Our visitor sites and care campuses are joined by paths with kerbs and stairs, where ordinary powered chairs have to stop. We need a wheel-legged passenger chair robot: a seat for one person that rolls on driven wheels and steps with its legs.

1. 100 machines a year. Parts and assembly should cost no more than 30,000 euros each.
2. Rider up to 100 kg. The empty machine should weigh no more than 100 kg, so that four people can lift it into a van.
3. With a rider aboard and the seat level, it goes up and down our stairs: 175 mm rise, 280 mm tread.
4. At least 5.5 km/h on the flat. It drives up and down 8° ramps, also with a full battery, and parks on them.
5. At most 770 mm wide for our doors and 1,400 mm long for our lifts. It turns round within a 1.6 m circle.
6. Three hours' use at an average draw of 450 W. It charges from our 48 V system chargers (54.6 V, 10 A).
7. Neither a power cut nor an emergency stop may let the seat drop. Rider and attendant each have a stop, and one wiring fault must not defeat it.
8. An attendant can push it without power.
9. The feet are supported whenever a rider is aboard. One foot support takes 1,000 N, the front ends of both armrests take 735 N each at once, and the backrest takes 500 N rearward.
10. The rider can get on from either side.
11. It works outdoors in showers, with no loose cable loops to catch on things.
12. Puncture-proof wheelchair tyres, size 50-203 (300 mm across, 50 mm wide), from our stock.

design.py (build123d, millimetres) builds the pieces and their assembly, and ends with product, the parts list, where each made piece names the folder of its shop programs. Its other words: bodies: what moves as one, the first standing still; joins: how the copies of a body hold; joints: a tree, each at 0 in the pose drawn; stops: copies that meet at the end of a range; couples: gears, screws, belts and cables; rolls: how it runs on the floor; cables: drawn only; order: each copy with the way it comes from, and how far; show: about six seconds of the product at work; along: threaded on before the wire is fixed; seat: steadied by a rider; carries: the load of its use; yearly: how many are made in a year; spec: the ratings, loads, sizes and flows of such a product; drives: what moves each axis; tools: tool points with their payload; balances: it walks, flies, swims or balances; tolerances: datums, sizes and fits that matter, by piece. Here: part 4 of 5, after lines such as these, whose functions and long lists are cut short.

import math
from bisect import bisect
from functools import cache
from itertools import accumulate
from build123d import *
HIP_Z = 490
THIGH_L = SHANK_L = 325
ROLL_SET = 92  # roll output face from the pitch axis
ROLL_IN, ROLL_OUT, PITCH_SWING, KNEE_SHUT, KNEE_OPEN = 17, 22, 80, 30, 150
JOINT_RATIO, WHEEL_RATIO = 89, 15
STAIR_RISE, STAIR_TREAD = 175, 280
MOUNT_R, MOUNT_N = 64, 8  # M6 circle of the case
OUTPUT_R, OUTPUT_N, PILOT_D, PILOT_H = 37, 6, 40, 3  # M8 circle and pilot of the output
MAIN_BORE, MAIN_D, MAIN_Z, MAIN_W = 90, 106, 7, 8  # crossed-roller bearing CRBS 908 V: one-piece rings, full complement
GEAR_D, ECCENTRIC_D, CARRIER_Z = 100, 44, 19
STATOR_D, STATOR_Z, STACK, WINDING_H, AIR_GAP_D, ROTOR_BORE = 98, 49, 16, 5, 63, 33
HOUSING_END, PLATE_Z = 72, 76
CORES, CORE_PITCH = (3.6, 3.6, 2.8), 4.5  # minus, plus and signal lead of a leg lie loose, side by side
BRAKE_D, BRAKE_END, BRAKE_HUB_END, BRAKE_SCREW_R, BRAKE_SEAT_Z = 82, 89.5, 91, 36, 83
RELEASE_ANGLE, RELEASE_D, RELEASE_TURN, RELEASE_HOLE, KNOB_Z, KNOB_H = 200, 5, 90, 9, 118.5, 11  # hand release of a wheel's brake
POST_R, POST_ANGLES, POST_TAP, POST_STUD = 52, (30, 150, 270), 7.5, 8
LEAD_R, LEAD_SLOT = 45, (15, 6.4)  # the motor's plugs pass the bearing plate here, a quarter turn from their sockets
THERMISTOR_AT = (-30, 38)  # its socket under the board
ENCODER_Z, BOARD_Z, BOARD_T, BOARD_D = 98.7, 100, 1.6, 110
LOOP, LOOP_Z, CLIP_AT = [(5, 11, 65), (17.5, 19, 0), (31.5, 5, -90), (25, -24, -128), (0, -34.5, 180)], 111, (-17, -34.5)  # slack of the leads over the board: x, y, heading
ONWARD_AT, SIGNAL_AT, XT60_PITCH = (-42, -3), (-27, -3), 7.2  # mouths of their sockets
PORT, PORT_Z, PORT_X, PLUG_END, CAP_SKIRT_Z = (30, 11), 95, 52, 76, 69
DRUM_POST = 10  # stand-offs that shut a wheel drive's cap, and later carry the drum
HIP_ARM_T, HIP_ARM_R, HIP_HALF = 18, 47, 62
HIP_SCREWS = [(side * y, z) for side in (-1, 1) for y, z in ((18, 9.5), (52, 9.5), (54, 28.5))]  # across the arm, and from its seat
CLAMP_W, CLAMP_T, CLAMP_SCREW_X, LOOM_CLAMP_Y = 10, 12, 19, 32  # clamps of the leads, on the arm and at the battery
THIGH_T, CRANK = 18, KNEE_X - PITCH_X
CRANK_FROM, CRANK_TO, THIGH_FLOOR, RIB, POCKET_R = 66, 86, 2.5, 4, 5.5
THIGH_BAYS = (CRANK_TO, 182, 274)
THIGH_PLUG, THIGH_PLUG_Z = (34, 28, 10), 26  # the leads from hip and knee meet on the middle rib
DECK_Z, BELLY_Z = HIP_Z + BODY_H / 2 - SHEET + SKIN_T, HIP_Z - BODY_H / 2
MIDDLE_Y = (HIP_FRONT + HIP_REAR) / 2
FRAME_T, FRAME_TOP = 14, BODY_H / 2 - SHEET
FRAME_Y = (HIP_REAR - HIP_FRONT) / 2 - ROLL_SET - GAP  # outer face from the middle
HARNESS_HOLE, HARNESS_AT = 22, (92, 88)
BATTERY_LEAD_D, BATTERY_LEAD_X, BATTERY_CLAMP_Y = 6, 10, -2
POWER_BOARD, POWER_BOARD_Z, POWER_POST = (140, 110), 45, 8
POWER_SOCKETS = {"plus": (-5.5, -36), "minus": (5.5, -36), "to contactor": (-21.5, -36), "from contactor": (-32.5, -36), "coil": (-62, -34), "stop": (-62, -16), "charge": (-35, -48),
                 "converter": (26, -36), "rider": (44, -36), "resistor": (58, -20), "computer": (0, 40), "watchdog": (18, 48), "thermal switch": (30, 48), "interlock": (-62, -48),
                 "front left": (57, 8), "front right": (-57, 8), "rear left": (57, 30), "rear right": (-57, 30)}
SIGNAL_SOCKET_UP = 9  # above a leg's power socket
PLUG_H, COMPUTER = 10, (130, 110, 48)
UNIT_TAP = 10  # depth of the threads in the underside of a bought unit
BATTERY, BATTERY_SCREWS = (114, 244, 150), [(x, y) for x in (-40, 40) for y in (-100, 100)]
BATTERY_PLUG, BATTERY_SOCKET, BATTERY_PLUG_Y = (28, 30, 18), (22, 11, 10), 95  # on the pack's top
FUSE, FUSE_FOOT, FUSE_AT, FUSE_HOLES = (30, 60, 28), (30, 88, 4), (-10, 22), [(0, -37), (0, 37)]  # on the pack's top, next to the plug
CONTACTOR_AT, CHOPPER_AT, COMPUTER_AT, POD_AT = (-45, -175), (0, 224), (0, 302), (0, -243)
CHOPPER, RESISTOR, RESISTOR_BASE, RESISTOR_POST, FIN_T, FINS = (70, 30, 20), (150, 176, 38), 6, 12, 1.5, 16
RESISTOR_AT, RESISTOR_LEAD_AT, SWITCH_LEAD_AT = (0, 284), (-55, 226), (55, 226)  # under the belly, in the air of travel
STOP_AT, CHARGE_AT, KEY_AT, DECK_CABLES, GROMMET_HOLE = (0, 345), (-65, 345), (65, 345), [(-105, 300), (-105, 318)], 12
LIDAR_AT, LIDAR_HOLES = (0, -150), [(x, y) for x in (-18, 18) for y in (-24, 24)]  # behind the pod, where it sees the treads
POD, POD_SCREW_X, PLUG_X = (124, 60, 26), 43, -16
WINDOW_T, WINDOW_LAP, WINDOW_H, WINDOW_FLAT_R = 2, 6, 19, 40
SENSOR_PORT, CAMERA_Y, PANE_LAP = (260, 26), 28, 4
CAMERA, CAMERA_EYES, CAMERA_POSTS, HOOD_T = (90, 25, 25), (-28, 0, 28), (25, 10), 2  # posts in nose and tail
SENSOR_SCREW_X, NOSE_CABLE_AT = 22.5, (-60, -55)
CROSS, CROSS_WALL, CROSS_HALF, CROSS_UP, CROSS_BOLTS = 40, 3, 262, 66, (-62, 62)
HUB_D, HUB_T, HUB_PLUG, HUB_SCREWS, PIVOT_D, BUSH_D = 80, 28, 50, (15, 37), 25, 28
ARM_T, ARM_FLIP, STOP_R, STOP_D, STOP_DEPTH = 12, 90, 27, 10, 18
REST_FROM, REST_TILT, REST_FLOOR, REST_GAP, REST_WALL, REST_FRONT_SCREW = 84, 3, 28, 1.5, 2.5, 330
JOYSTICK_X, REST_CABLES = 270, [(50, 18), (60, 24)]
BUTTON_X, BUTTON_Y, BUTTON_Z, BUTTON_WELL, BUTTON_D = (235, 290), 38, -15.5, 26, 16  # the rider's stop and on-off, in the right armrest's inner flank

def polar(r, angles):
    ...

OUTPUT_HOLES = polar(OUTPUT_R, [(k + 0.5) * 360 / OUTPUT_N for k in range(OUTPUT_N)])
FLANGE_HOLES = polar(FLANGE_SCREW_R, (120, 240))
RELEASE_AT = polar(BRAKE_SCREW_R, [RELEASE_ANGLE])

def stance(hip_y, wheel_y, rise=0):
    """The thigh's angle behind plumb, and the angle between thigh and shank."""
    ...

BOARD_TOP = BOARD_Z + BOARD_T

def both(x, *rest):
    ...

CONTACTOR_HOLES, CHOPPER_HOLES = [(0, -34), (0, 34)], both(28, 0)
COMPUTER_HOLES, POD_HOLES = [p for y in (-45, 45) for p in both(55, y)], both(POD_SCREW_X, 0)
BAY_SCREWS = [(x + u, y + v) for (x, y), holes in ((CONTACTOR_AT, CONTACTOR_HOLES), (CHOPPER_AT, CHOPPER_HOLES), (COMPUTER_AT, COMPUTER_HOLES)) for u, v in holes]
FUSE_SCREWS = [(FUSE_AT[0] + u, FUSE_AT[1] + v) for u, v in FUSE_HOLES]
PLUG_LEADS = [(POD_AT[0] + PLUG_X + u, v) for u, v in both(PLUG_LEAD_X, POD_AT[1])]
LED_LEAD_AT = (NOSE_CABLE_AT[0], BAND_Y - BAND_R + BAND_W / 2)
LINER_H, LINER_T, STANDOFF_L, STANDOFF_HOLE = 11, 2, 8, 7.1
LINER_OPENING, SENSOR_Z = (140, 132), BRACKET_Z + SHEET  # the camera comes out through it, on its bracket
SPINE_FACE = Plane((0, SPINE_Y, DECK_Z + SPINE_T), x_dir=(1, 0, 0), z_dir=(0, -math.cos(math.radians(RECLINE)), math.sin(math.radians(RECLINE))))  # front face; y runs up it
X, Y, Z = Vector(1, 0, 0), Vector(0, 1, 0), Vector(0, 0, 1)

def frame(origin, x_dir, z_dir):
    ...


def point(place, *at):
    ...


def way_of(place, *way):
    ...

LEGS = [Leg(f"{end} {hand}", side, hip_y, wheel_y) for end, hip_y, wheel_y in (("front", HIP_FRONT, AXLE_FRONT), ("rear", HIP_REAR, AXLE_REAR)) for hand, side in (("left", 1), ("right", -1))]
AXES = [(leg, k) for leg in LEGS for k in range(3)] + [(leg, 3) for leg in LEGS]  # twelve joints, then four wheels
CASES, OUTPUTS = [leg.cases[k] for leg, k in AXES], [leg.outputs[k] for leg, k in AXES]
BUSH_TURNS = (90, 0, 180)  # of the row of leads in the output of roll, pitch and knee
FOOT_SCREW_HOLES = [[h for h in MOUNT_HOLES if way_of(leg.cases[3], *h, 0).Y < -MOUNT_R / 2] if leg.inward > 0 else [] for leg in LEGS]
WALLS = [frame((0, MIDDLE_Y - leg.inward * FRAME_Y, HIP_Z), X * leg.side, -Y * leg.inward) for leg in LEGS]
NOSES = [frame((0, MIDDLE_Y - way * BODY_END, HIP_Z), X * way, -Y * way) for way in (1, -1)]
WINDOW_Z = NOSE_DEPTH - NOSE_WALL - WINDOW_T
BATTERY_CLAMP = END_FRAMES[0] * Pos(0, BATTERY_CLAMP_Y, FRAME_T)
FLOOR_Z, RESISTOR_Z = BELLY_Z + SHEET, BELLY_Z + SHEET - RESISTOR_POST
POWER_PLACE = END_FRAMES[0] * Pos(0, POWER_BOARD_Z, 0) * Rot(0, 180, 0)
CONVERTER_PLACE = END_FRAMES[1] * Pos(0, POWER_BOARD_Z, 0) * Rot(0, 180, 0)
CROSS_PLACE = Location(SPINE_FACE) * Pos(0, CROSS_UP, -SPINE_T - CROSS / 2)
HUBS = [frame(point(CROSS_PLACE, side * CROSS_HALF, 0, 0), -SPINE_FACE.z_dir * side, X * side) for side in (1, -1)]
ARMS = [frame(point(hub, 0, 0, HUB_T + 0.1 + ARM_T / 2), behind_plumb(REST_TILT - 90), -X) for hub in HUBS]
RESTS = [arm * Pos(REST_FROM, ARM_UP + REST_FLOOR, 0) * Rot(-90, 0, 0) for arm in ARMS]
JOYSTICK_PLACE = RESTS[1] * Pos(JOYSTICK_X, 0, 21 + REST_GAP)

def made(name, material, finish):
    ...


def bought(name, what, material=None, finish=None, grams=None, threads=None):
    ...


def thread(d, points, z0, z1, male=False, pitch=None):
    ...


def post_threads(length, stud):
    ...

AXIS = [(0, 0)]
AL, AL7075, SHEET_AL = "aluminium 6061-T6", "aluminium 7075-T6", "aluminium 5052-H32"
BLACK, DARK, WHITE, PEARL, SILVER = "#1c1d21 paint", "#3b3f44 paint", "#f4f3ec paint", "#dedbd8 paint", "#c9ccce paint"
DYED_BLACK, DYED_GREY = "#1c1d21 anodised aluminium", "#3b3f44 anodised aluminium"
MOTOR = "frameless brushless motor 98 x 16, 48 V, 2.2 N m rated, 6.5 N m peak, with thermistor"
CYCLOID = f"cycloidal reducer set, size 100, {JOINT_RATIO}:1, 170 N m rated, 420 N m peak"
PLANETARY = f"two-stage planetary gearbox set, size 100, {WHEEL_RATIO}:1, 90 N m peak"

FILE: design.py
BRAKE = "spring-applied brake 82 x 13.5, 3.5 N m with a setting ring, 48 V 8 W"
WHEEL_BRAKE = "spring-applied brake 82 x 13.5, 1.5 N m, 48 V 8 W, with a self-holding hand release"  # four of them stop the laden chair at 0.3 g, and hold it on 16 degrees
MAIN_BEARING, BALL_BEARING = "crossed roller bearing CRBS 908 V, full complement, 90 x 106 x 8", "sealed ball bearing 6806-2RS, 30 x 42 x 7"
CARRIER_THREADS = thread(8, OUTPUT_HOLES, MAIN_Z, CARRIER_Z) + thread(4, FLANGE_HOLES, MAIN_Z, CARRIER_Z)
# Screws that clamp metal get liquid thread lock, those that clamp plastic a nylon patch, and the faces of a module a liquid gasket; none is drawn
STANDARD = {
    "ISO4762 M3x6": ["Power board screw", "Camera screw", "Lidar screw"], "ISO4762 M3x12": ["Cap screw", "Brake screw", "Converter screw"],
    "ISO4762 M6x20": ["Rail screw"], "ISO4762 M6x40": ["Case screw", "Wheel drive screw"], "ISO4762 M8x25": ["Output screw"],
    "ISO10642 M4x16": ["Flange screw"], "ISO10642 M4x30": ["Tie screw"], "ISO10642 M8x25": ["Hip screw", "Pivot screw"],
    "ISO7380 M3x8": ["Drum screw", "Plug screw, thread lock"],
    "ISO7380 M4x10": ["Holder screw", "Thigh cover screw", "Shank cover screw", "Liner screw", "Pod screw", "Panel screw, thread lock", "Belly screw, thread lock", "Deck screw, thread lock",
                      "Battery screw, thread lock", "Bay screw, thread lock"],
    "ISO7380 M4x20": ["Clamp screw", "Resistor screw, thread lock"], "ISO7380 M5x12": ["Pan screw", "Back screw", "Armrest front screw"], "ISO7380 M5x60": ["Armrest screw"],
    "ISO7380 M6x16": ["Deck rail screw, thread lock", "Tray screw, thread lock"], "ISO7380 M6x25": ["Spine screw"], "ISO7380 M6x50": ["Foot plate screw", "Hub bolt"], "ISO7380 M8x35": ["Seat bolt", "Cross bolt"],
    "ISO7040 M6": ["Hub nut"], "ISO4035 M12x1": ["Joystick nut"], "CLINCH M4": ["Wall nut"], "STANDOFF M4x12": ["Belly stand-off"],
    "ISO2338 6x20": ["Output dowel", "Hip dowel"], "ISO2338 10x28": ["Stop pin"], "INSERT M4x8": ["Pod insert"], "STANDOFF M4x8": ["Ledge stand-off"], "INSERT M5x10": ["Armrest insert"], "ORING 110x1.5": ["Cap O-ring"]}

pieces = dict([
    made("End frame", AL7075, DYED_BLACK), made("Frame rail", AL, "aluminium"), made("Deck", SHEET_AL, PEARL), made("Belly", SHEET_AL, PEARL), made("Battery tray", SHEET_AL, DARK),
    made("Motor housing", AL, DYED_BLACK), made("Drive head", AL, DYED_BLACK), made("Bearing plate", AL, "aluminium"), made("Output flange", AL7075, "aluminium"),
    made("Rotor shaft", "alloy steel 42CrMo4", "blackened steel"), made("Cable tube", AL, "aluminium"), made("Driver board", "FR4", "green plastic"), made("Power board", "FR4", "green plastic"),
    made("Drive cap", "aluminium A380", BLACK), made("Wheel drum", "PC-ABS", "#3b3f44 plastic"), made("Hip arm", AL7075, DYED_BLACK), made("Hip ring", AL7075, DYED_BLACK),
    made("Thigh", AL7075, DYED_BLACK), made("Thigh cover", "ASA", "#f4f3ec plastic"), made("Shank", AL7075, DYED_BLACK), made("Shank cover", "ASA", "#1c1d21 plastic"),
    made("Rim", AL, DYED_GREY), made("Hub cap", "PA12", SILVER), made("Left foot plate", SHEET_AL, "aluminium"), made("Right foot plate", SHEET_AL, "aluminium"),
    made("Side panel", SHEET_AL, PEARL), made("Nose shell", "ABS", PEARL), made("Window", "PC", "#c4cacd plastic"), made("Light band", "acrylic", "#4f93d6 plastic"),
    made("Tail shell", "ABS", PEARL), made("Tail window", "PC", "clear"), made("Tail liner", "ABS", "black plastic"), made("Sensor pane", "PC", "clear"), made("Bay wall", SHEET_AL, DYED_BLACK),
    made("Nose liner", "ABS", "black plastic"), made("Nose bracket", SHEET_AL, "aluminium"), made("Belly pod", "PA12", BLACK),
    made("Seat rail", AL, DYED_BLACK), made("Nut bar", AL, "aluminium"), made("Seat base", SHEET_AL, BLACK), made("Seat pan", "ABS", WHITE), made("Seat cushion", "foam", "#f1f0e6 plastic"), made("Spine", AL, SILVER),
    made("Back shell", "ABS", WHITE), made("Back pad", "foam", "#d9d8d2 plastic"), made("Cross tube", AL, DYED_BLACK), made("Arm hub", AL, DYED_GREY), made("Arm", AL, "aluminium"), made("Pivot cap", AL, "aluminium"),
    made("Armrest tray", "PA12", WHITE), made("Control tray", "PA12", WHITE), made("Left armrest", "PA12", WHITE), made("Right armrest", "PA12", WHITE),
    bought("Motor stator", MOTOR, "steel", "copper", 480), bought("Motor rotor", MOTOR, "steel", "steel", 190),
    bought("Cycloid eccentric", CYCLOID, "steel", "steel", 100), bought("Cycloid pin ring", CYCLOID, "aluminium", BLACK, 480),
    bought("Cycloid disc", CYCLOID, "steel", "steel", 190), bought("Cycloid carrier", CYCLOID, "steel", "steel", 400, CARRIER_THREADS),
    bought("Sun gear", PLANETARY, "steel", "steel", 100), bought("Ring gear", PLANETARY, "aluminium", DARK, 480), bought("Planet carrier", PLANETARY, "steel", "steel", 520, CARRIER_THREADS),
    bought("Output bearing inner ring", MAIN_BEARING, "steel", "steel", 68), bought("Output bearing outer ring", MAIN_BEARING, "steel", "steel", 73),
    bought("Rotor bearing inner ring", BALL_BEARING, "steel", "steel", 9), bought("Rotor bearing outer ring", BALL_BEARING, "steel", "steel", 16),
    bought("Brake", BRAKE, "steel", "zinc steel", 330), bought("Brake disc", BRAKE, "steel", "blackened steel", 50),
    bought("Wheel brake", WHEEL_BRAKE, "steel", "zinc steel", 330), bought("Wheel brake disc", WHEEL_BRAKE, "steel", "blackened steel", 50), bought("Release spindle", WHEEL_BRAKE, "steel", "zinc steel", 7),
    bought("Release knob", "push-on wing knob 30 for a 5 mm shaft with a flat", "PA6", "black plastic", 2.5),
    bought("Inner shim", "shim ring 90 x 96, from a set of 0.1 to 0.5", "steel", "steel", 2), bought("Outer shim", "shim ring 100 x 106, from a set of 0.1 to 0.5", "steel", "steel", 2.2),
    bought("Motor encoder ring", "magnetic nonius ring 56 x 41, 64 and 63 pole pairs, on a hub", "aluminium", "black plastic", 18),
    bought("Output encoder ring", "magnetic nonius ring 34.5 x 20, 32 and 31 pole pairs", "steel", "black plastic", 12),
    bought("Motor ring shim", "shim ring DIN 988 26 x 37, from a set of 0.1 to 0.9", "steel", "steel", 2.1), bought("Output ring shim", "shim ring DIN 988 20 x 28, from a set of 0.1 to 0.9", "steel", "steel", 1.2),
    bought("Tube bush", "dry-running plain bush 22 x 24 x 10, filled PTFE", "PTFE", "black plastic", 1.5),
    bought("Roll stop pin", "hardened dowel pin ISO 8734, 8 m6 x 16", "bearing steel 100Cr6", "steel", 6.2),
    bought("Drum post", "hexagon stand-off M3 x 10, male and female", "brass", "brass", 1.8, post_threads(DRUM_POST, DRUM_POST)),
    bought("Output seal", "rotary shaft seal 94 x 102 x 4, NBR", "rubber NBR", "black rubber", 8), bought("Gear seal", "rotary shaft seal 25 x 40 x 5, NBR", "rubber NBR", "black rubber", 6),
    bought("Board post", "hexagon stand-off M3 x 24, male and female", "brass", "brass", 4, post_threads(BOARD_Z - PLATE_Z, POST_STUD)),
    bought("Power board post", "hexagon stand-off M3 x 8, male and female", "brass", "brass", 1.2, post_threads(POWER_POST, 6)),
    *(bought(f"{end} camera post", f"hexagon stand-off M3 x {length}, male and female", "brass", "brass", length / 6, post_threads(length, 6)) for end, length in zip(("Nose", "Tail"), CAMERA_POSTS)),
    bought("Tyre", "puncture-proof wheelchair tyre 12 x 2 (50-203)", "rubber", "#2c2e30 rubber", 750),
    bought("Battery", "lithium-ion battery 48 V 30 Ah with protection board and thermistor", "aluminium", "#27406b paint", 7600, thread(4, BATTERY_SCREWS, 0, UNIT_TAP) + thread(4, FUSE_SCREWS, BATTERY[2], BATTERY[2] - 8)),
    bought("Battery plug", "angled XT90 plug", "PA6", "yellow plastic", 20),
    bought("Contactor", "DC contactor 150 A, 48 V coil, with precharge", "PA6", "black plastic", 190, thread(4, CONTACTOR_HOLES, 0, UNIT_TAP)),
    bought("Main fuse", "fuse 60 A 58 V in its holder", "PA6", "black plastic", 60),
    bought("Brake chopper", "brake chopper 48 V 15 A, switching at 55.5 V", "aluminium", "aluminium", 60, thread(4, CHOPPER_HOLES, 0, UNIT_TAP)),
    bought("Braking resistor", "finned braking resistor 4.7 ohm, 450 W in air of 1.8 m/s and 650 W for 4 minutes, IP65, with a thermal switch 150 C", "aluminium", "aluminium", 850),
    bought("Computer", "fanless control computer 12 V 30 W with inertial unit, five CAN ports and a watchdog relay", "aluminium", BLACK, 700, thread(4, COMPUTER_HOLES, 0, UNIT_TAP)),
    bought("Converter", "DC-DC converter 48 V to 12 V 120 W", "aluminium", "aluminium", 280),
    bought("Depth camera", "stereo depth camera 90 x 25 x 25, USB", "aluminium", DARK, 72, thread(3, both(SENSOR_SCREW_X, 0), 0, UNIT_TAP)),
    bought("Camera hood", "self-adhesive foam lens gasket 90 x 25 x 3, fitted at 2", "foam", "black rubber", 0.5),
    bought("Lidar", "dome lidar 65 x 65 x 60, 360 x 59 degrees, 12 V 6.5 W, IP67", "aluminium", BLACK, 265, thread(3, LIDAR_HOLES, 0, UNIT_TAP)),
    bought("LED strip", "RGB LED strip 12 V 6 W, bendable sideways", "PVC", "white plastic", 20),
    bought("Service plug", "service disconnect plug 120 A, M22 panel mount", "PA6", "#e8731c plastic", 70, thread(22, AXIS, 0, -20, True, 1)),
    bought("Stop button", "emergency stop button 22 mm, two break contacts", "PA6", "#c0281e plastic", 50, thread(22, AXIS, 0, -12, True, 1)),
    bought("Charge socket", "charge socket 54.6 V 10 A with cap and a break contact, M22 panel mount", "PA6", "black plastic", 25, thread(22, AXIS, 0, -25, True, 1)),
    bought("Key switch", "key switch 22 mm, on and off, 60 V DC 6 A", "PA6", "black plastic", 45, thread(22, AXIS, 0, -12, True, 1)),
    bought("Panel nut", "panel nut M22 x 1", "brass", "nickel", 8, thread(22, AXIS, 0, 5, False, 1)),
    bought("Joystick", "Hall-effect thumb joystick with CAN output, M12 panel mount", "PA6", "#8a8c8e plastic", 20, thread(12, AXIS, 0, -16, True, 1)),
    bought("Rider stop button", "emergency stop button 16 mm, two break contacts", "PA6", "#c0281e plastic", 15, thread(BUTTON_D, AXIS, 0, -20, True, 1)),
    bought("On-off button", "latching push switch 16 mm, 60 V DC 3 A", "PA6", "#8a8c8e plastic", 12, thread(BUTTON_D, AXIS, 0, -20, True, 1)),
    bought("Button nut", "panel nut M16 x 1", "brass", "nickel", 3, thread(BUTTON_D, AXIS, 0, 3, False, 1)),
    # Rubber bushes and plugs are drawn as fitted; free, they are 15% of their wall larger
    bought("Axis cable bush", "slit sealing bush 18 x 8 for three leads", "rubber NBR", "black rubber", 2), bought("Axis blanking plug", "blanking plug 18", "rubber NBR", "black rubber", 2),
    bought("Cable plug", "keyed end of a leg's leads: XT60 and PH 3 plugs in a sealing boot, with a moulded-in steel ear for an M3 screw", "TPE", "black rubber", 12),
    bought("Loom clamp", "split cable clamp for three leads of 3 to 4 mm, two M4 screws", "PA6", "black plastic", 5), bought("Battery lead clamp", "split cable clamp for two leads of 6 mm, two M4 screws", "PA6", "black plastic", 5),
    bought("Edge guard", "self-adhesive edge guard for a 14 mm wall, cut to 360", "rubber EPDM", "black rubber", 12),
    bought("Side seal", "self-adhesive T seal of closed-cell EPDM, stem 2.4 fitted at 1.6, cut to 312", "foam", "black rubber", 3),
    bought("End seal", "self-adhesive stepped seal of closed-cell EPDM, 6 x 9 fitted at 6, lip 2.4 fitted at 1.6, cut to 245", "foam", "black rubber", 3),
    bought("Thigh plug", "mated pair of XT60 and PH 3 plugs in sealing boots, on an adhesive pad", "TPE", "black rubber", 16),
    bought("Lead clip", "push-in clip for three leads, 3.2 mm hole", "PA6", "white plastic", 0.5), bought("Heat pad", "insulating gap pad 59 x 6 x 1.5, 3 W/m K, one side adhesive, fitted at 1", "silicone", "#8a8c8e rubber", 1.5),
    bought("Release grommet", "grommet 9 x 5 for a 1.5 mm wall", "rubber NBR", "black rubber", 0.3), bought("Blind grommet", "blind grommet 9 for a 1.5 mm wall", "rubber NBR", "black rubber", 0.4),
    bought("Wall seal", "self-adhesive edge seal for 1 mm sheet, cut to 214", "rubber EPDM", "black rubber", 4),
    bought("Wave washer", "wave washer 41.5 x 35 x 0.3 for ball bearings, 60 N at 1 mm", "spring steel", "blackened steel", 1),
    bought("Lead bush", "slit oval grommet 15 x 6.4 for a 5.5 mm wall", "rubber EPDM", "black rubber", 0.2), bought("Frame cable bush", "push-in cable bush 22 x 19 x 14", "PA6", "black plastic", 2),
    bought("Liner nut", "rivet nut M4, flush head", "aluminium", "aluminium", 0.5, thread(4, AXIS, -LINER_T, 7)),
    *(bought(name, "cable grommet 12 x 4 for 2 mm sheet", "rubber EPDM", "black rubber", 1) for name in ("Belly signal grommet", "Camera grommet")),
    bought("Deck grommet", "cable grommet 12 x 6 for 1.5 mm sheet", "rubber EPDM", "black rubber", 1), bought("Belly grommet", "cable grommet 12 x 6 for 2 mm sheet", "rubber EPDM", "black rubber", 1),
    bought("Arm bush", "plain bush 25 x 28 x 12", "acetal (POM)", "black plastic", 3),
    *(bought(name, size) for size, names in STANDARD.items() for name in names)])


def copies(piece, index=0, count=1):
    """The names of the index-th set of count copies."""
    return [f"{piece}-{index * count + k + 1}" for k in range(count)]


def one(piece, index=0):
    return copies(piece, index)[0]


def put(names, way=None, travel=0):
    names = [names] if isinstance(names, str) else names
    return {"put": names, **({"from": list(way), "travel": travel} if way else {})}


def group(name, steps, way, travel):
    return [{"group": name, "steps": steps}, put("@" + name, way, travel)]


bodies, joins, joints, couples, drives, cables = {"body": []}, [], [], [], [], []
AXIS_NAMES = ("hip roll", "hip pitch", "knee", "wheel")
# The motor gives 2.2 N m rated and 5.7 at the driver's 26 A; the cycloidal set passes 77% of it, the planetary set 90%.
# Turning on the spot takes 45 N m of a wheel.
RATINGS = ((150, 370, 60), (150, 370, 120), (150, 370, 120), (29, 76, 690))  # N m rated, N m peak, degrees a second
WHEEL_SCREW_COUNTS = [MOUNT_N - len(taken) for taken in FOOT_SCREW_HOLES]


def carry(body, *names):
    bodies.setdefault(body, []).extend(name for some in names for name in ([some] if isinstance(some, str) else some))


def cable(d, *through, finish="black rubber"):
    cables.append({"d": d, "finish": finish, "through": [[body, list(at), list(way.normalized())] for body, at, way in through]})


def on_module(body, place, at, way):
    return body, point(place, *at), way_of(place, *way)


def module(n):
    """Lists drive module n. Gives the steps that build it and shut it on the bench."""
    leg, k = AXES[n]
    name, place, wheel = f"{leg.name} {AXIS_NAMES[k]}", CASES[n], k == 3
    links = ["body", *(f"{leg.name} {link}" for link in ("hip", "thigh", "shank", "wheel"))]
    case_body, output_body = (links[3], links[2]) if k == 2 else links[k:k + 2]
    rotor, rear = name + " rotor", way_of(place, 0, 0, 1)
    part = lambda piece: one(piece, n)
    own = ("Sun gear", "Ring gear", "Planet carrier", "Wheel brake", "Wheel brake disc", "Release grommet") if wheel else ("Cycloid eccentric", "Cycloid pin ring", "Cycloid carrier", "Brake", "Brake disc", "Blind grommet")
    gear_input, gear_ring, carrier, brake, brake_disc, cap_grommet = (one(p, n % 12) for p in own)
    spindle, knob, drum = ([one(p, n - 12)] * wheel for p in ("Release spindle", "Release knob", "Wheel drum"))
    cap, clip = part("Drive cap"), [part("Lead clip")] * (not wheel)
    blank, drum_screws = [one("Axis blanking plug", n - 12)] * wheel, copies("Drum screw", n - 12, 3) * wheel
    guide, ring_shim = ([part(p)] * (not wheel) for p in ("Tube bush", "Output ring shim"))
    discs, tube = ([], []) if wheel else (copies("Cycloid disc", n, 2), [part("Cable tube"), part("Output encoder ring"), part("Axis cable bush")])
    inner, outer = copies("Rotor bearing inner ring", n, 2), copies("Rotor bearing outer ring", n, 2)
    posts, brake_screws, cap_screws = copies("Board post", n, 3), copies("Brake screw", n, 3), copies("Drum post" if wheel else "Cap screw", n % 12, 3)
    ties, flange_screws = copies("Tie screw", n, 2), copies("Flange screw", n, 2)

    carry(case_body, map(part, ("Motor housing", "Motor stator", "Bearing plate", "Output bearing outer ring", "Outer shim", "Drive head", "Output seal", "Driver board", "Heat pad", "Cap O-ring", "Wave washer", "Lead bush", "Cable plug")),
          part("Plug screw, thread lock"), gear_ring, brake, cap, cap_grommet, clip, drum, drum_screws, outer, posts, brake_screws, cap_screws, ties, [] if wheel else copies("Case screw", n, MOUNT_N))
    carry(output_body, map(part, ("Output bearing inner ring", "Inner shim", "Gear seal", "Output dowel", "Output flange")), carrier, discs, tube, ring_shim, blank, flange_screws, copies("Output screw", n, OUTPUT_N))
    carry(rotor, map(part, ("Rotor shaft", "Motor rotor", "Motor encoder ring", "Motor ring shim")), brake_disc, gear_input, inner, guide)
    joins.extend([[part("Motor stator"), part("Motor housing"), "glue"], [part("Output seal"), part("Drive head"), "press"], [part("Output dowel"), carrier, "press"], [part("Gear seal"), carrier, "press"],
                  [part("Output bearing inner ring"), carrier, "press"], [part("Output bearing outer ring"), part("Drive head"), "press"],  # tapped home and clamped against their shims
                  [outer[0], part("Motor housing"), "press"], *([on_shaft, part("Rotor shaft"), "press"] for on_shaft in (inner[1], *guide)),
                  *([on_shaft, part("Rotor shaft"), "glue"] for on_shaft in (inner[0], part("Motor rotor"), brake_disc, part("Motor encoder ring"), gear_input)),  # retaining compound
                  [part("Cable plug"), cap, "press"], [part("Heat pad"), cap, "glue"], *([plug, part("Output flange"), "press"] for plug in blank),
                  *([[tube[0], part("Output flange"), "glue"], [tube[1], tube[0], "glue"], [tube[2], tube[0], "press"], [*clip, part("Driver board"), "snap"]] if tube else [])])
    if wheel:  # with all four knobs turned the chair can be pushed; a driver that finds its brake open does not start
        release = name + " release"
        carry(release, spindle, knob)
        joins.append([*knob, *spindle, "press"])
        joints.append({"name": release, "type": "hinge", "on": case_body, "moves": release, "at": list(point(place, *RELEASE_AT[0], BRAKE_END)), "axis": list(rear), "range": [0, RELEASE_TURN], "holds_by": [brake, *spindle]})

    # The roll ends at its pin stops, and the controller 2 degrees short of them. At the outer stop 25 mm are left under the seat's edge and at the deck's.
    # A range is what the joint gives by itself; in a given stance the controller ends it where a link would meet the body, another leg or the floor
    axis = -Y * leg.side if k == 0 else X
    span = ([-ROLL_IN, ROLL_OUT], [-PITCH_SWING - leg.thigh_angle, PITCH_SWING - leg.thigh_angle], [KNEE_SHUT - leg.knee_angle, KNEE_OPEN - leg.knee_angle], None)[k]
    joints.append({"name": name, "type": "hinge", "on": links[k], "moves": links[k + 1], "at": list(place.position), "axis": list(axis), **({"range": [round(a, 1) for a in span]} if span else {})})
    joints.append({"name": rotor, "type": "hinge", "on": case_body, "moves": rotor, "at": list(point(place, 0, 0, STATOR_Z)), "axis": list(axis)})
    couples.append({"follows": rotor, "drive": name, "ratio": WHEEL_RATIO if wheel else JOINT_RATIO if k == 2 else -JOINT_RATIO, "between": [gear_input, carrier if wheel else discs[0]], "unit": True})
    drives.append({"joint": name, "by": [part("Motor stator"), part("Motor rotor")], **dict(zip(("rated", "peak", "speed"), RATINGS[k])), "brake": True})
    coil, winding = polar(BRAKE_SCREW_R, [270])[0], STATOR_Z + STACK + WINDING_H - 1.5
    round_brake = lambda angle, z: on_module(case_body, place * Rot(0, 0, angle), (LEAD_R, 0, z), (0, -1, 0))
    cable(4, *(on_module(case_body, place, (-LEAD_R, 2.5, z), (0, 0, 1)) for z in (winding, PLATE_Z)), round_brake(159, PLATE_Z + 14), round_brake(108, PLATE_Z + 3),
          *(on_module(case_body, place, (0, LEAD_R, z), (0, 0, 1)) for z in (PLATE_Z + 17, BOARD_Z - 1)), finish="orange rubber")
    cable(1.4, *(on_module(case_body, place, (-LEAD_R, -3, z), (0, 0, 1)) for z in (winding, PLATE_Z + 6)), round_brake(165, BOARD_Z - 4),
          on_module(case_body, place, (*THERMISTOR_AT, BOARD_Z - 2), (0, 1, 0)), finish="white rubber")
    cable(2, on_module(case_body, place, (*coil, BRAKE_END), (0.5, 0, 1)), on_module(case_body, place, (13, coil[1] - 3, BOARD_Z - 2), (1, 0, 0)), finish="red rubber")

    # Each ball bearing is pressed by the ring that is tight: the front one into the empty housing, the rear one onto the shaft.
    # The tube's bond in the flange cures with its other end in the bush.
    rotor_steps = [put(part("Rotor shaft")), put(part("Motor rotor"), rear, 50), put([inner[1], outer[1]], rear, 35), *([put(guide, rear, 15)] if guide else [])]
    # Dowel, gear seal and output bearing are pressed onto the bare carrier, with the anvil under its back, before it goes into the gearing.
    carrier_steps = [put(carrier), put(part("Output dowel"), -rear, 12), put(part("Gear seal"), -rear, 12), put(part("Inner shim"), -rear, 25),
                     put([part("Output bearing inner ring"), part("Output bearing outer ring")], -rear, 25)]
    head_steps = [put(part("Drive head")), put(part("Output seal"), rear, 20), put(part("Outer shim"), rear, 20)]
    steps = [put(part("Motor housing")), put([inner[0], outer[0]], rear, 40), put(part("Motor stator"), rear, 35), *group(rotor, rotor_steps, rear, 70), put(part("Wave washer"), rear, 30),
             put(part("Bearing plate"), rear, 35), put(part("Lead bush"), rear, 10), put(posts, rear, 15),
             put([brake, brake_disc, *spindle], rear, 30), put(brake_screws, rear, 25), put(part("Motor ring shim"), rear, 15), put(part("Motor encoder ring"), rear, 15), put(gear_input, -rear, 30),
             put([gear_ring, *discs], -rear, 35), *group(name + " carrier", carrier_steps, -rear, 35),
             *([put(part("Output flange"), -rear, 20), put(blank, -rear, 10)] if wheel else group(name + " flange", [put(part("Output flange")), put(tube[0], rear, 15)], -rear, 110)),
             put(flange_screws, -rear, 20), *group(name + " head", head_steps, -rear, 28), put(ties, -rear, 45),
             *([put(ring_shim, rear, 10), put(tube[1], rear, 10)] if tube else []), put(part("Driver board"), rear, 35), *([put(clip, rear, 10), put(tube[2], -rear, 12)] if tube else [])]
    cap_steps = [put(cap), put(part("Heat pad"), -rear, 45), put(cap_grommet, rear, 8)]
    return [*steps, put(part("Cap O-ring"), rear, 60), *group(name + " cap", cap_steps, rear, 65), put(cap_screws, rear, 30)]


def mounted_module(n):
    rear = way_of(CASES[n], 0, 0, 1)
    return [*group(f"drive {n + 1}", module(n), rear, 30), put(copies("Case screw", n, MOUNT_N), rear, 80)]


def plugged(n):
    return [put(one(piece, n), way_of(CASES[n], 1, 0, 0), 20) for piece in ("Cable plug", "Plug screw, thread lock")]


def row(body, place, at, way, across=(0, 1, 0)):
    """Where a leg's three leads pass side by side; across points to the signal lead."""
    return [on_module(body, place, Vector(at) + Vector(across).normalized() * CORE_PITCH * k, way) for k in (-1, 0, 1)]


def backward(rows):
    return [[(body, at, -way) for body, at, way in leads] for leads in reversed(rows)]


def loom(*rows):
    for d, colour, through in zip(CORES, ("black", "red", "black"), zip(*rows)):
        cable(d, *through, finish=f"{colour} rubber")


def into_port(body, case):
    return [row(body, case, (x, 0, PORT_Z), (-1, 0, 0)) for x in (PLUG_END, PORT_X)]


def into_axis(leg, k, output_body, case_body):
    """From the bush in a joint's output, up the tube and round a loop over the board to its sockets. The 225 mm between bush and clip take the twist."""
    case, bush = leg.cases[k], leg.outputs[k] * Rot(0, 0, BUSH_TURNS[k])
    top = case * Rot(0, 0, LOOP[0][2] + 180)
    twist = way_of(top, 0, 1, 0).get_signed_angle(way_of(bush, 0, 1, 0), way_of(case, 0, 0, 1))
    sockets = [(ONWARD_AT[0] - XT60_PITCH / 2, ONWARD_AT[1]), (ONWARD_AT[0] + XT60_PITCH / 2, ONWARD_AT[1]), SIGNAL_AT]
    return [*(row(output_body, bush, (0, 0, z), (0, 0, 1)) for z in (-PILOT_H, 6)), row(case_body, top * Rot(0, 0, twist / 2), (0, 0, BOARD_Z / 2), (0, 0, 1)), row(case_body, top, (0, 0, BOARD_Z - 1), (0, 0, 1)),
            *(row(case_body, case * Pos(x, y, LOOP_Z) * Rot(0, 0, heading), (0, 0, 0), (1, 0, 0), (0, -1, 0)) for x, y, heading in [*LOOP, (*CLIP_AT, 180)]),
            *([on_module(case_body, case, (x, y - before, BOARD_TOP + 4), (0, 1, 0)) for x, y in sockets] for before in (10, 0))]


def leg_steps(i, leg):
    """Lists leg i. Gives the steps that put hip and leg on the roll drive."""
    out, ahead, n = X * leg.side, -Y * leg.inward, 3 * i
    hip, thigh, shank, wheel = (f"{leg.name} {link}" for link in ("hip", "thigh", "shank", "wheel"))
    part = lambda piece: one(piece, i)
    hip_dowels, hip_screws, output_screws = copies("Hip dowel", i, 2), copies("Hip screw", i, len(HIP_SCREWS)), lambda m: copies("Output screw", m, OUTPUT_N)
    cover_screws, shank_screws = copies("Thigh cover screw", i, 6), copies("Shank cover screw", i, 2)
    wheel_screws = [f"Wheel drive screw-{sum(WHEEL_SCREW_COUNTS[:i]) + k + 1}" for k in range(WHEEL_SCREW_COUNTS[i])]
    foot, foot_screws = ([("Left foot plate-1", "Right foot plate-1")[i]], copies("Foot plate screw", i, 3)) if leg.inward > 0 else ([], [])
    carry(hip, map(part, ("Hip arm", "Hip ring", "Loom clamp")), hip_dowels, hip_screws, copies("Clamp screw", i, 2))
    carry(thigh, map(part, ("Thigh", "Thigh cover", "Thigh plug")), cover_screws)
    carry(shank, part("Shank"), part("Shank cover"), shank_screws, wheel_screws, foot, foot_screws)
    carry(wheel, map(part, ("Rim", "Tyre", "Hub cap")))
    joins.extend([*([pin, part("Hip arm"), "press"] for pin in hip_dowels), [part("Thigh plug"), part("Thigh"), "glue"], [part("Hub cap"), part("Rim"), "snap"],
                  [part("Tyre"), part("Rim"), "press"]])  # the tyre is stretched over the rim's lip

    hip_steps = [put(part("Hip ring")), *mounted_module(n + 1)]
    knee_steps = mounted_module(n + 2)
    drum_steps = [put(part("Wheel drum"), -out, 80), put(copies("Drum screw", i, 3), -out, 15), put(part("Release knob"), -out, 15)]
    lower = [put(part("Shank")), *knee_steps, *group(f"drive {13 + i}", module(12 + i), out, 95), *([put(foot, ahead, 120)] if foot else []), put(wheel_screws + foot_screws, out, 60), *drum_steps,
             *plugged(n + 2), *plugged(12 + i), put(part("Shank cover"), -out, 115), put(shank_screws, -out, 95), put(part("Thigh"), out, 20), put(output_screws(n + 2), out, 35)]

    # A joint leaves the bench shut, with its leads hanging from its output: their bare XT60 plug passes the 18 mm axis, and the boot at their other end a link's 40 mm pilot bore.
    roll, pitch, knee, axle = leg.cases
    beside = frame(point(pitch, 0, 0, PORT_Z), -ahead, Z.cross(ahead))  # x toward the roll drive, y up
    outward, nested = leg.side * leg.inward, way_of(pitch, 0, 1, 0).dot(-ahead)
    first = way_of(leg.outputs[0], -1, 0, 0).dot(way_of(beside, 0, 0, 1))
    clamped = [row(hip, beside, (ROLL_SET - HIP_ARM_T - CLAMP_T / 2, y - LOOM_CLAMP_Y, 0), (0, -1, 0), (0, 0, first)) for y in (CLAMP_W, -CLAMP_W / 2)]
    loom(*backward(into_axis(leg, 0, hip, "body")), *clamped, row(hip, beside, (52, -72, 4 * outward), (-0.6, -1, 0), (-nested, 0.6 * nested, first)),
         row(hip, beside, (19, -PLUG_END - 19, 4 * outward), (-1, 0, 0), (0, nested, 0)), *into_port(hip, pitch))
    over_hub, over_ribs, plug_z = THIGH_T + 2.5, THIGH_T + CRANK + 3, THIGH_PLUG_Z + THIGH_PLUG[2] / 2
    along = lambda way, *spots: [row(thigh, leg.thigh, (x, 0, z), (way, 0, 0)) for x, z in (*spots, (THIGH_BAYS[1] - 42 * way, over_ribs), (THIGH_BAYS[1] - THIGH_PLUG[0] / 2 * way, plug_z))]
    loom(*backward(into_axis(leg, 1, thigh, hip)), *along(1, (17.5, over_hub), (CRANK_FROM + 8, over_ribs)))
    loom(*backward(into_axis(leg, 2, thigh, shank)), *along(-1, (THIGH_L - 18, over_ribs)))
    loom(*backward(into_port(shank, knee)), row(shank, leg.shank, (SHANK_L / 2 - 10, 0, 68), (1, 0, -0.35), (0.35, 0, 1)), *into_port(shank, axle))
    hole = Vector(leg.side * HARNESS_AT[0], MIDDLE_Y - FRAME_Y, HIP_Z + HARNESS_AT[1] - 4 * leg.inward)
    (x, y), across = POWER_SOCKETS[leg.name], way_of(roll, 0, 1, 0)
    outlet = [on_module("body", POWER_PLACE, (x + u * XT60_PITCH / 2 * across.X, y + v, POWER_POST + BOARD_T + PLUG_H), (0, 0, 1)) for u, v in ((1, 0), (-1, 0), (0, SIGNAL_SOCKET_UP))]
    before = row("body", Location(), hole - Y * 20, Y, across)
    loom(outlet, [("body", (a + b) / 2 - Y * (b - a).length / 2, b - a) for (_, a, _), (_, b, _) in zip(outlet, before)], before, row("body", Location(), hole + Y * (FRAME_T + 2), Y, across),
         row("body", Location(), point(roll, PLUG_END + 14, 0, PORT_Z) - Y * 14, Y, across), *into_port("body", roll))

    return [*plugged(n), put(part("Hip arm"), ahead, 15), put(output_screws(n), ahead, 35), put(part("Loom clamp"), ahead, 15), put(copies("Clamp screw", i, 2), ahead, 25),
            put(hip_dowels, out, 15), *group(hip, hip_steps, out, 130), put(hip_screws, out, 30), *plugged(n + 1),
            *group(f"{leg.name} leg", lower, out, 200), put(output_screws(n + 1), out, 35), put(part("Thigh plug"), out, 15), put(part("Thigh cover"), out, 45), put(cover_screws, out, 20),
            *group(wheel, [put(part("Rim")), put(part("Tyre"), out, 55)], out, 20), put(output_screws(12 + i), out, 60), put(part("Hub cap"), out, 45)]


def nose_steps(i):
    ahead, (shell, window, lining) = way_of(NOSES[i], 0, 0, 1), (("Nose shell-1", "Window-1", "Nose liner-1"), ("Tail shell-1", "Tail window-1", "Tail liner-1"))[i]
    standoffs, nuts, bracket, lights = copies("Ledge stand-off", i, 4), copies("Liner nut", i, 4), one("Nose bracket", i), ["Light band-1", "LED strip-1"] * (i == 0)
    camera, hood, posts, pane = one("Depth camera", i), one("Camera hood", i), copies(("Nose camera post", "Tail camera post")[i], 0, 2), ["Sensor pane-1"] * (i == 0)
    joins.extend([[window, shell, "glue"], [lining, shell, "glue"], [hood, camera, "glue"], [one("End seal", i), shell, "glue"], *([name, window, "glue"] for name in lights + pane), *([name, bracket, "press"] for name in standoffs)])
    joins.extend([name, lining, "press"] for name in nuts)  # rivet nuts go in from the bracket's side, and pliers bulge them behind the liner
    carrier = [put(bracket), put(one("Camera grommet", i), ahead, 8), put(standoffs[::2], -Z, 12), put(standoffs[1::2], Z, 12),
               *group(f"camera {i + 1}", [put(camera), put(posts, -ahead, 10), put(hood, ahead, 5)], ahead, 10), put(copies("Camera screw", i, 2), -ahead, 15)]
    steps = [put(shell), put(window, -ahead, 110), *([put(lights[1], ahead, 25), put(lights[0], ahead, 25), put(pane, -ahead, 110)] if lights else []),
             *group(f"liner {i + 1}", [put(lining), put(nuts, ahead, 10)], -ahead, 30), *group(f"sensors {i + 1}", carrier, -ahead, 110), put(copies("Liner screw", i, 4), -ahead, 35), put(one("End seal", i), Z, 12)]
    return group(("nose", "tail")[i], steps, ahead, 30)


def wall_steps(i):
    wall, nuts, seals = one("Bay wall", i), copies("Wall nut", i, 4), copies("Wall seal", i, 2)
    up, along = way_of(WALLS[i], 0, 1, 0), way_of(WALLS[i], 0, 0, 1)
    joins.extend([*([name, wall, "press"] for name in nuts), *([name, wall, "glue"] for name in seals)])
    return group(f"wall {i + 1}", [put(wall), put(nuts[:2], -up, 8), put(nuts[2:], up, 8), put(seals[0], -along, 10), put(seals[1], along, 10)], along, 200)

def armrest_steps(i):
    name, out, up = ("left armrest", "right armrest")[i], way_of(HUBS[i], 0, 0, 1), way_of(RESTS[i], 0, 0, 1)
    part, top = lambda piece: one(piece, i), ("Left armrest-1", "Right armrest-1")[i]
    inserts, screws, stick = copies("Armrest insert", i, 3), copies("Armrest screw", i, 2) + [part("Armrest front screw")], ["Joystick-1", "Joystick nut-1"] * i
    tray, buttons, nuts = ("Armrest tray-1", "Control tray-1")[i], ["Rider stop button-1", "On-off button-1"] * i, copies("Button nut", 0, 2) * i
    carry(name, map(part, ("Arm", "Arm bush")), tray, top, inserts, screws, stick, buttons, nuts)
    joins.extend([[part("Arm bush"), part("Arm"), "press"], *([pin, part("Arm hub"), "press"] for pin in copies("Stop pin", i, 2)), *([insert, top, "press"] for insert in inserts)])  # inserts are set hot
    joints.append({"name": name, "type": "hinge", "on": "body", "moves": name, "at": list(ARMS[i].position), "axis": list(-X), "range": [0, ARM_FLIP], "holds_by": "hand"})
    lid = [put(top), put(inserts, -up, 15), *([put(stick[0], up, 25), put(stick[1], -up, 25)] if stick else [])]
    controls = [put(buttons, -out, 35), {"put": nuts, "path": [list(out * 19), list(up * 35)]}] * i
    arm = [put(part("Arm")), put(part("Arm bush"), out, 15), put(tray, up, 15), *controls, *group(name + " top", lid, up, 15), put(screws, -up, 65)]
    return [put(copies("Stop pin", i, 2), out, 22), *group(name, arm, out, 20), put(part("Pivot cap"), out, 10), put(part("Pivot screw"), out, 25)]


def span_of(piece, first, last):
    return [f"{piece}-{k}" for k in range(first, last + 1)]


forward = SPINE_FACE.z_dir
# What is glued to cushion and pad is hook-and-loop tape, so that they lift off the screws under them
joins.extend([["Seat cushion-1", "Seat pan-1", "glue"], ["Back pad-1", "Back shell-1", "glue"], ["Battery plug-1", "Battery-1", "press"], *([name, "Belly pod-1", "press"] for name in span_of("Pod insert", 1, 2)),  # inserts are set hot
              *([name, one("End frame", i), "press"] for i in range(2) for name in copies("Frame cable bush", i, 4) + copies("Roll stop pin", i, 2)), ["Edge guard-1", "End frame-1", "glue"],
              *([one("Side seal", i), one("Side panel", i), "glue"] for i in range(2)), *([name, "Belly-1", "press"] for name in span_of("Belly stand-off", 1, 4))])
order = [
    put("End frame-1"), put(copies("Roll stop pin", 0, 2), -Y, 20), put(copies("Frame cable bush", 0, 4), -Y, 20), put("Edge guard-1", -Y, 20),
    *mounted_module(0), *mounted_module(3), put(span_of("Frame rail", 1, 2), Y, 15), put(span_of("Rail screw", 1, 8), -Y, 30),
    *group("rear frame", [put("End frame-2"), put(copies("Roll stop pin", 1, 2), Y, 20), put(copies("Frame cable bush", 1, 4), Y, 20), *mounted_module(6), *mounted_module(9)], Y, 130), put(span_of("Rail screw", 9, 16), Y, 30),
    put("Side panel-1", X, 80), put("Side panel-2", -X, 80), put(span_of("Panel screw, thread lock", 1, 4), X, 15), put(span_of("Panel screw, thread lock", 5, 8), -X, 15),
    put("Side seal-1", -X, 15), put("Side seal-2", X, 15), put("Battery lead clamp-1", Y, 15), put(span_of("Clamp screw", 9, 10), Y, 25),
    put(span_of("Power board post", 1, 4), -Y, 10), put("Power board-1", -Y, 10), put(span_of("Power board screw", 1, 4), -Y, 10), put("Converter-1", Y, 10), put(span_of("Converter screw", 1, 4), Y, 15),
    *group("belly", [put("Belly-1"), put(span_of("Belly stand-off", 1, 4), Z, 15), put([*span_of("Belly grommet", 1, 3), "Belly signal grommet-1"], Z, 8),
                     put(["Contactor-1", "Brake chopper-1", "Computer-1"], Z, 10), put(span_of("Bay screw, thread lock", 1, len(BAY_SCREWS)), -Z, 12),
                     put("Lidar-1", -Z, 10), put(span_of("Lidar screw", 1, 4), Z, 12),
                     *group("pod", [put("Belly pod-1"), put(span_of("Pod insert", 1, 2), Z, 12), put("Service plug-1", -Z, 25), put("Panel nut-1", Z, 30)], -Z, 10), put(span_of("Pod screw", 1, 2), Z, 12)], -Z, 70),
    put(span_of("Belly screw, thread lock", 1, 4), -Z, 15), *(step for i in range(len(WALLS)) for step in wall_steps(i)), put(span_of("Belly screw, thread lock", 9, 16), -Z, 15),
    *(step for i, leg in enumerate(LEGS) for step in leg_steps(i, leg)),
    *group("battery", [put("Battery tray-1"), put("Battery-1", Z, 10), put(span_of("Battery screw, thread lock", 1, 4), -Z, 12),
                       put("Main fuse-1", Z, 10), put(span_of("Holder screw", 1, 2), Z, 15), put("Battery plug-1", Z, 15)], -Z, 190), put(span_of("Tray screw, thread lock", 1, 8), -Z, 20),
    put("Braking resistor-1", -Z, 15), put(span_of("Resistor screw, thread lock", 1, 4), -Z, 50),
    *group("deck", [put("Deck-1"), put(span_of("Deck grommet", 1, 2), Z, 8), put(["Stop button-1", "Charge socket-1", "Key switch-1"], Z, 50), put(span_of("Panel nut", 2, 4), -Z, 50)], Z, 55),
    put(span_of("Deck screw, thread lock", 1, 4) + span_of("Deck screw, thread lock", 9, 16) + span_of("Deck rail screw, thread lock", 1, 4), Z, 15),
    *nose_steps(0), *nose_steps(1), put(span_of("Deck screw, thread lock", 5, 8), Z, 15), put(span_of("Belly screw, thread lock", 5, 8), -Z, 15),
    put("Spine-1", Z, 15), put(span_of("Spine screw", 1, 4), Z, 25),
    *group("cross tube", [put("Cross tube-1"), put("Nut bar-1", X, 345)], -forward, 20), put(span_of("Cross bolt", 1, 2), forward, 30),
    put("Arm hub-1", X, 55), put("Arm hub-2", -X, 55), put(span_of("Hub bolt", 1, 4), forward, 55), put(span_of("Hub nut", 1, 4), -forward, 15),
    put(span_of("Seat rail", 1, 2), Z, 10), put("Seat base-1", Z, 25), put(span_of("Seat bolt", 1, 4), Z, 40),
    put("Seat pan-1", Z, 15), put(span_of("Pan screw", 1, 4), Z, 15), put("Seat cushion-1", Z, 40),
    put("Back shell-1", forward, 15), put(span_of("Back screw", 1, 4), forward, 15), put("Back pad-1", SPINE_FACE.z_dir + SPINE_FACE.y_dir * 0.2, 35),
    *armrest_steps(0), *armrest_steps(1)]


def wire(d, *through, finish="black rubber"):
    """A cable that stays on the body, through (point, way)."""
    cable(d, *(("body", Vector(at), Vector(way)) for at, way in through), finish=finish)


def plug(name):
    """The wire's way into a socket of the power board."""
    return [(point(POWER_PLACE, *POWER_SOCKETS[name], POWER_POST + BOARD_T + PLUG_H), Y)]


def away(run):
    return [(at, -Vector(way)) for at, way in reversed(run)]


def trunk(side, lane):
    """From the front bay to the rear one, through the lower holes of both end frames: five lanes round the sixth."""
    u, v = polar(6 * (lane < 5), [20 + 72 * lane])[0]
    return [(Vector(side * HARNESS_AT[0] + u, MIDDLE_Y + way * (FRAME_Y + 4), HIP_Z - HARNESS_AT[1] + v), Y) for way in (-1, 1)]


def computer_port(side, k):
    """Into the k-th socket on a flank of the computer."""
    at = Vector(side * COMPUTER[0] / 2, COMPUTER_AT[1] - 36 + 16 * k, FLOOR_Z + 14)
    return [(at + Vector(side * (22 + 3 * k), -26, 4), Y), (at, -X * side)]


def from_nose(i, x, y, reach=0):
    return [(point(NOSES[i], x, y, z), way_of(NOSES[i], 0, 0, -1)) for z in (SENSOR_Z + reach, 0)]


def from_battery(side):
    """Over the pack, long enough to follow it out of the hatch, then down through the clamp and the end frame's window."""
    x, (_, y, z) = side * BATTERY_LEAD_X, point(BATTERY_CLAMP, 0, 0, CLAMP_T / 2)
    return [((3 * x, BATTERY_FRONT + 50, LEAD_Z + 30), -Y), *(((x, y, level), -Z) for level in (LEAD_Z - 15, z + CLAMP_W, z - 2 * CLAMP_W)), ((x, y - 24, 440), -Y)]


def on_pack(x, y):
    return (x, MIDDLE_Y + y, LEAD_Z), -Y


def through_belly(at, z):
    """Up from z, through a grommet of the belly."""
    return [((*at, level), Z) for level in (z, FLOOR_Z + 6)]


def up_the_arm(k):
    """Through the k-th grommet of the deck, along the cross tube and round the pivot into the right armrest."""
    return [*(("body", Vector(*DECK_CABLES[k], DECK_Z + z), Z) for z in (-10, 6)), ("body", point(CROSS_PLACE, -190, -8 - 6 * k, -CROSS / 2 - 12 - 3 * k), -X),
            ("body", point(CROSS_PLACE, -CROSS_HALF - 10 + 3 * k, 16, -HUB_D / 2 - 8 - 6 * k), SPINE_FACE.y_dir - X * 0.3), on_module("right armrest", ARMS[1], (22, 52 + 3 * k, -ARM_T - 6 * k), (1, 0.3, 0)),
            *(on_module("right armrest", RESTS[1], (*REST_CABLES[k], z - REST_FLOOR), (0, 0, 1)) for z in (-8, 8))]


def in_armrest(*spots):
    return [on_module("right armrest", RESTS[1], at, (1, 0, 0)) for at in spots]


# Rails: battery 48 V 30 Ah > main fuse 60 A on the pack > service plug > power board > contactor > drive bus, 48 V, 45 A lasting and 90 A for 10 s, on XT90 plugs and 10 mm2.
# The drive bus feeds each leg through a fuse of 40 A (27 A with all four drives at their rating; the controller allows 45 A for 10 s), and the chopper with its braking resistor (11.8 A) through one of 15 A.
# The brake rail, 48 V 2.7 A, comes from the drive bus through a fuse of 4 A and a contact of each of the two stop relays. It alone feeds the sixteen brakes, and without it no bridge is enabled.
# Ahead of the contactor, a fuse of 5 A feeds the stop circuit through one of 1 A and, through the rider's on-off button and the key switch, the converter; the charge socket comes in there through one of 15 A.
# The converter gives 12 V 10 A to the computer, which feeds and reads both cameras, the lidar, the LED strip and the joystick, each by its own cable.
# Each leg has three loose leads (twice 4 mm2, and the CAN pair with the brake rail; fine strands in silicone, for 360 degrees a metre) with XT60 and PH plugs,
# from the power board to its roll drive, and on through the hollow axes to pitch, knee and wheel drive.
# Each driver board runs its motor (orange lead, 10 A rated, 26 A peak) and its brake (red lead), and reads the thermistor (white lead), and both encoder rings by sensors on its underside.
# The stop has two channels, each through its own contact of the rider's and the attendant's button; either drops both relays, and so the brake rail, and the contactor.
# Channel A switches plus, and also passes the charge socket's break contact, the resistor's thermal switch and the computer's watchdog relay; channel B switches minus.
# A short between the two blows the 1 A fuse. The computer reads both channels and both relays' break contacts, and keeps its watchdog open once they have differed.
# When the brake rail falls, each driver lets its coil go into a 48 V clamp, and the brakes hold within 0.06 s. Timers end the bridges after 0.25 s, and the contactor opens after about 0.7 s.
RED = "red rubber"
BATTERY_FRONT, STUD_Z, LEAD_Z, PLUG_Z = MIDDLE_Y - BATTERY[1] / 2, FLOOR_Z + 59, BELLY_Z + BATTERY[2] + 12, BELLY_Z - POD[2] + 20
LIVE_STUD, SWITCHED_STUD = (Vector(CONTACTOR_AT[0] + x, CONTACTOR_AT[1], STUD_Z) for x in (11, -11))
PACK_PLUG_Y = BATTERY_PLUG_Y - BATTERY_PLUG[1] / 2
wire(6, on_pack(-5.5, PACK_PLUG_Y), on_pack(FUSE_AT[0], FUSE_AT[1] + FUSE[1] / 2), finish=RED)
wire(6, on_pack(FUSE_AT[0], FUSE_AT[1] - FUSE[1] / 2), *from_battery(-1), ((-14, -205, 425), -Y), *away(through_belly(PLUG_LEADS[0], PLUG_Z)), finish=RED)
wire(6, *through_belly(PLUG_LEADS[1], PLUG_Z), ((2, -215, 470), (0, 1, 1)), *plug("plus"), finish=RED)
wire(6, (LIVE_STUD, Z), *plug("to contactor"), finish=RED)
wire(6, (SWITCHED_STUD, Z), *plug("from contactor"), finish=RED)
wire(6, on_pack(5.5, PACK_PLUG_Y), on_pack(16, FUSE_AT[1] + FUSE[1] / 4), *from_battery(1), ((10, -125, 440), -Y), ((10, -152, 470), Z), *plug("minus"))
wire(3.5, ((CONTACTOR_AT[0], CONTACTOR_AT[1] + 21, FLOOR_Z + 35), Y), ((-50, -140, 440), Z), ((-56, -152, 476), Z), *plug("coil"))
wire(5, *away(plug("converter")), ((58, -160, 465), -Z), *trunk(1, 1), ((74, 250, 445), (-0.2, 0.6, 1)), ((KEY_AT[0] + 4, KEY_AT[1], DECK_Z - 40), Z))
wire(5, ((KEY_AT[0] - 4, KEY_AT[1], DECK_Z - 40), -Z), ((34, 270, 455), (-0.4, -1, -0.2)), (point(CONVERTER_PLACE, -16, -50, 14), Z))
wire(3, *away(plug("watchdog")), ((76, -190, 505), (0.3, 0, -1)), ((88, -150, 410), (0.2, 1, -0.4)), *trunk(1, 3), *computer_port(1, 2))
wire(5, *away(plug("resistor")), ((72, -168, 465), -Z), *trunk(1, 2), ((66, 236, 430), (-1, 0, 0.4)), ((20, CHOPPER_AT[1], FLOOR_Z + CHOPPER[2]), -Z))
wire(6, *through_belly(RESISTOR_LEAD_AT, RESISTOR_Z), ((-35, CHOPPER_AT[1], 420), X), ((-14, CHOPPER_AT[1], FLOOR_Z + CHOPPER[2]), -Z), finish="white rubber")
wire(4, *away(plug("thermal switch")), ((80, -198, 508), (0.2, 0, -1)), ((92, -160, 408), (0.1, 1, -0.4)), *trunk(1, 5), ((74, 226, 408), -X), *away(through_belly(SWITCH_LEAD_AT, RESISTOR_Z)), finish="yellow rubber")
wire(6, *away(plug("computer")), ((70, -182, 500), (0.3, 0, -1)), ((84, -150, 416), (0.3, 1, -0.4)), *trunk(1, 0), *computer_port(1, 1))
wire(5, *away(plug("stop")), ((-72, -160, 470), -Z), *trunk(-1, 0), ((-70, 262, 470), (0.3, 0.6, 1)), ((STOP_AT[0], STOP_AT[1], DECK_Z - 45), Z), finish="yellow rubber")
wire(4, (point(CONVERTER_PLACE, 16, -50, 14), -Z), ((-16, 228, 430), (0, 0.4, -1)), ((-16, COMPUTER_AT[1] - COMPUTER[1] / 2, FLOOR_Z + 22 + 8), Y))
wire(5, *away(plug("charge")), ((-76, -150, 452), (-0.4, 0, -1)), *trunk(-1, 1), ((-72, 270, 455), (0.1, 1, 0.8)), ((*CHARGE_AT, DECK_Z - 25), Z))
wire(3, *away(plug("interlock")), ((-82, -144, 456), (-0.3, 0, -1)), *trunk(-1, 5), ((-80, 276, 452), (0.1, 1, 0.8)), ((CHARGE_AT[0] - 6, CHARGE_AT[1], DECK_Z - 25), Z), finish="yellow rubber")
wire(4, *from_nose(0, 0, CAMERA_Y, CAMERA_POSTS[0]), ((-76, -215, 470), (-0.3, 1, -0.9)), *trunk(-1, 2), *computer_port(-1, 2))
wire(5, ((*LIDAR_AT, BELLY_Z), Z), ((-20, -142, 398), (-1, 0.4, 0)), ((-68, -132, 397), -X), *trunk(-1, 4), *computer_port(-1, 1))
wire(3, *((point(NOSES[0], *LED_LEAD_AT, WINDOW_Z + z), Y) for z in (WINDOW_T, -3)), *from_nose(0, *NOSE_CABLE_AT), ((-84, -215, 410), (-0.3, 1, -0.3)), *trunk(-1, 3), *computer_port(-1, 3))
wire(4, *from_nose(1, 0, CAMERA_Y, CAMERA_POSTS[1]), ((18, 372, 470), -Z), ((18, 378, 425), -Z), ((18, COMPUTER_AT[1] + COMPUTER[1] / 2, FLOOR_Z + 14), -Y))
# Both cables to the armrest lie in braided sleeves. The rider's has six cores: two for on and off, and two for each channel of the stop.
cable(6, ("body", Vector(-COMPUTER[0] / 2, COMPUTER_AT[1] + 40, FLOOR_Z + 14), -X), ("body", Vector(-82, 335, 425), Z), ("body", Vector(-78, 315, 540), Z),
      *up_the_arm(0), *in_armrest((66, REST_CABLES[0][1], -5), (195, 15, -5), (JOYSTICK_X - 15, 0, -8)), on_module("right armrest", JOYSTICK_PLACE, (0, 0, -16), (0, 0, 1)))
TO_RIDER = [*away(plug("rider")), ((80, -176, 455), -Z), *trunk(1, 4), ((58, 268, 452), (-1, 0.3, 0.8)), ((-70, 316, 566), (-1, 0.1, 0.5))]
TERMINALS = [(x + way * BUTTON_D / 2, BUTTON_Y - 16, BUTTON_Z) for x in BUTTON_X for way in (-1, 1)]
cable(6, *(("body", Vector(at), Vector(way)) for at, way in TO_RIDER), *up_the_arm(1), *in_armrest((76, REST_CABLES[1][1], -5), TERMINALS[0]))
cable(3, *in_armrest(*TERMINALS[1:3]))


def pose(rise=0, lean=0, stepping=None):
    """Joint values with the seat raised and leaning sideways. A stepping leg holds its wheel over the next tread."""
    values = {}
    for leg in LEGS:
        step = leg.name == stepping
        thigh, knee = stance(leg.hip_y, leg.wheel_y - STAIR_TREAD * step, rise - STAIR_RISE * step)
        values |= {f"{leg.name} hip roll": lean * leg.side, f"{leg.name} hip pitch": round(thigh - leg.thigh_angle, 1), f"{leg.name} knee": round(knee - leg.knee_angle, 1)}
    return values


show = [{"move": {**pose(-30), "left armrest": ARM_FLIP, "right armrest": ARM_FLIP}, "seconds": 0.7},  # kneels for boarding
        {"move": {**pose(30), "left armrest": 0, "right armrest": 0}, "seconds": 0.7}, {"move": {"roll": 700}, "seconds": 1.2}, {"move": pose(210), "seconds": 0.7},
        {"move": pose(120, 7, "front left"), "seconds": 0.9}, {"move": pose(120), "seconds": 0.6}, {"move": pose(120, -7, "front right"), "seconds": 0.9}, {"move": pose(), "seconds": 0.9}]


def held(seat, *rounds, faces=()):
    """seat: radius and z of a point on the face that the piece seats on. rounds: (x, y, z, diameter, band), the first of them its register; a sixth value is a finer Ra.
    faces: radius and z on each face that sets an encoder ring's height."""
    x, y, z, d, *_ = rounds[0]
    return {"general": "ISO 2768-mK", "datums": [[x, y + seat[0], seat[1]], [x + d / 2, y, z]],
            "features": [*({"at": [x, y, z], "d": d, "size": band, "ra": min([1.6, *ra])} for x, y, z, d, band, *ra in rounds), *({"at": [0, r, z], "place": 0.03} for r, z in faces)]}
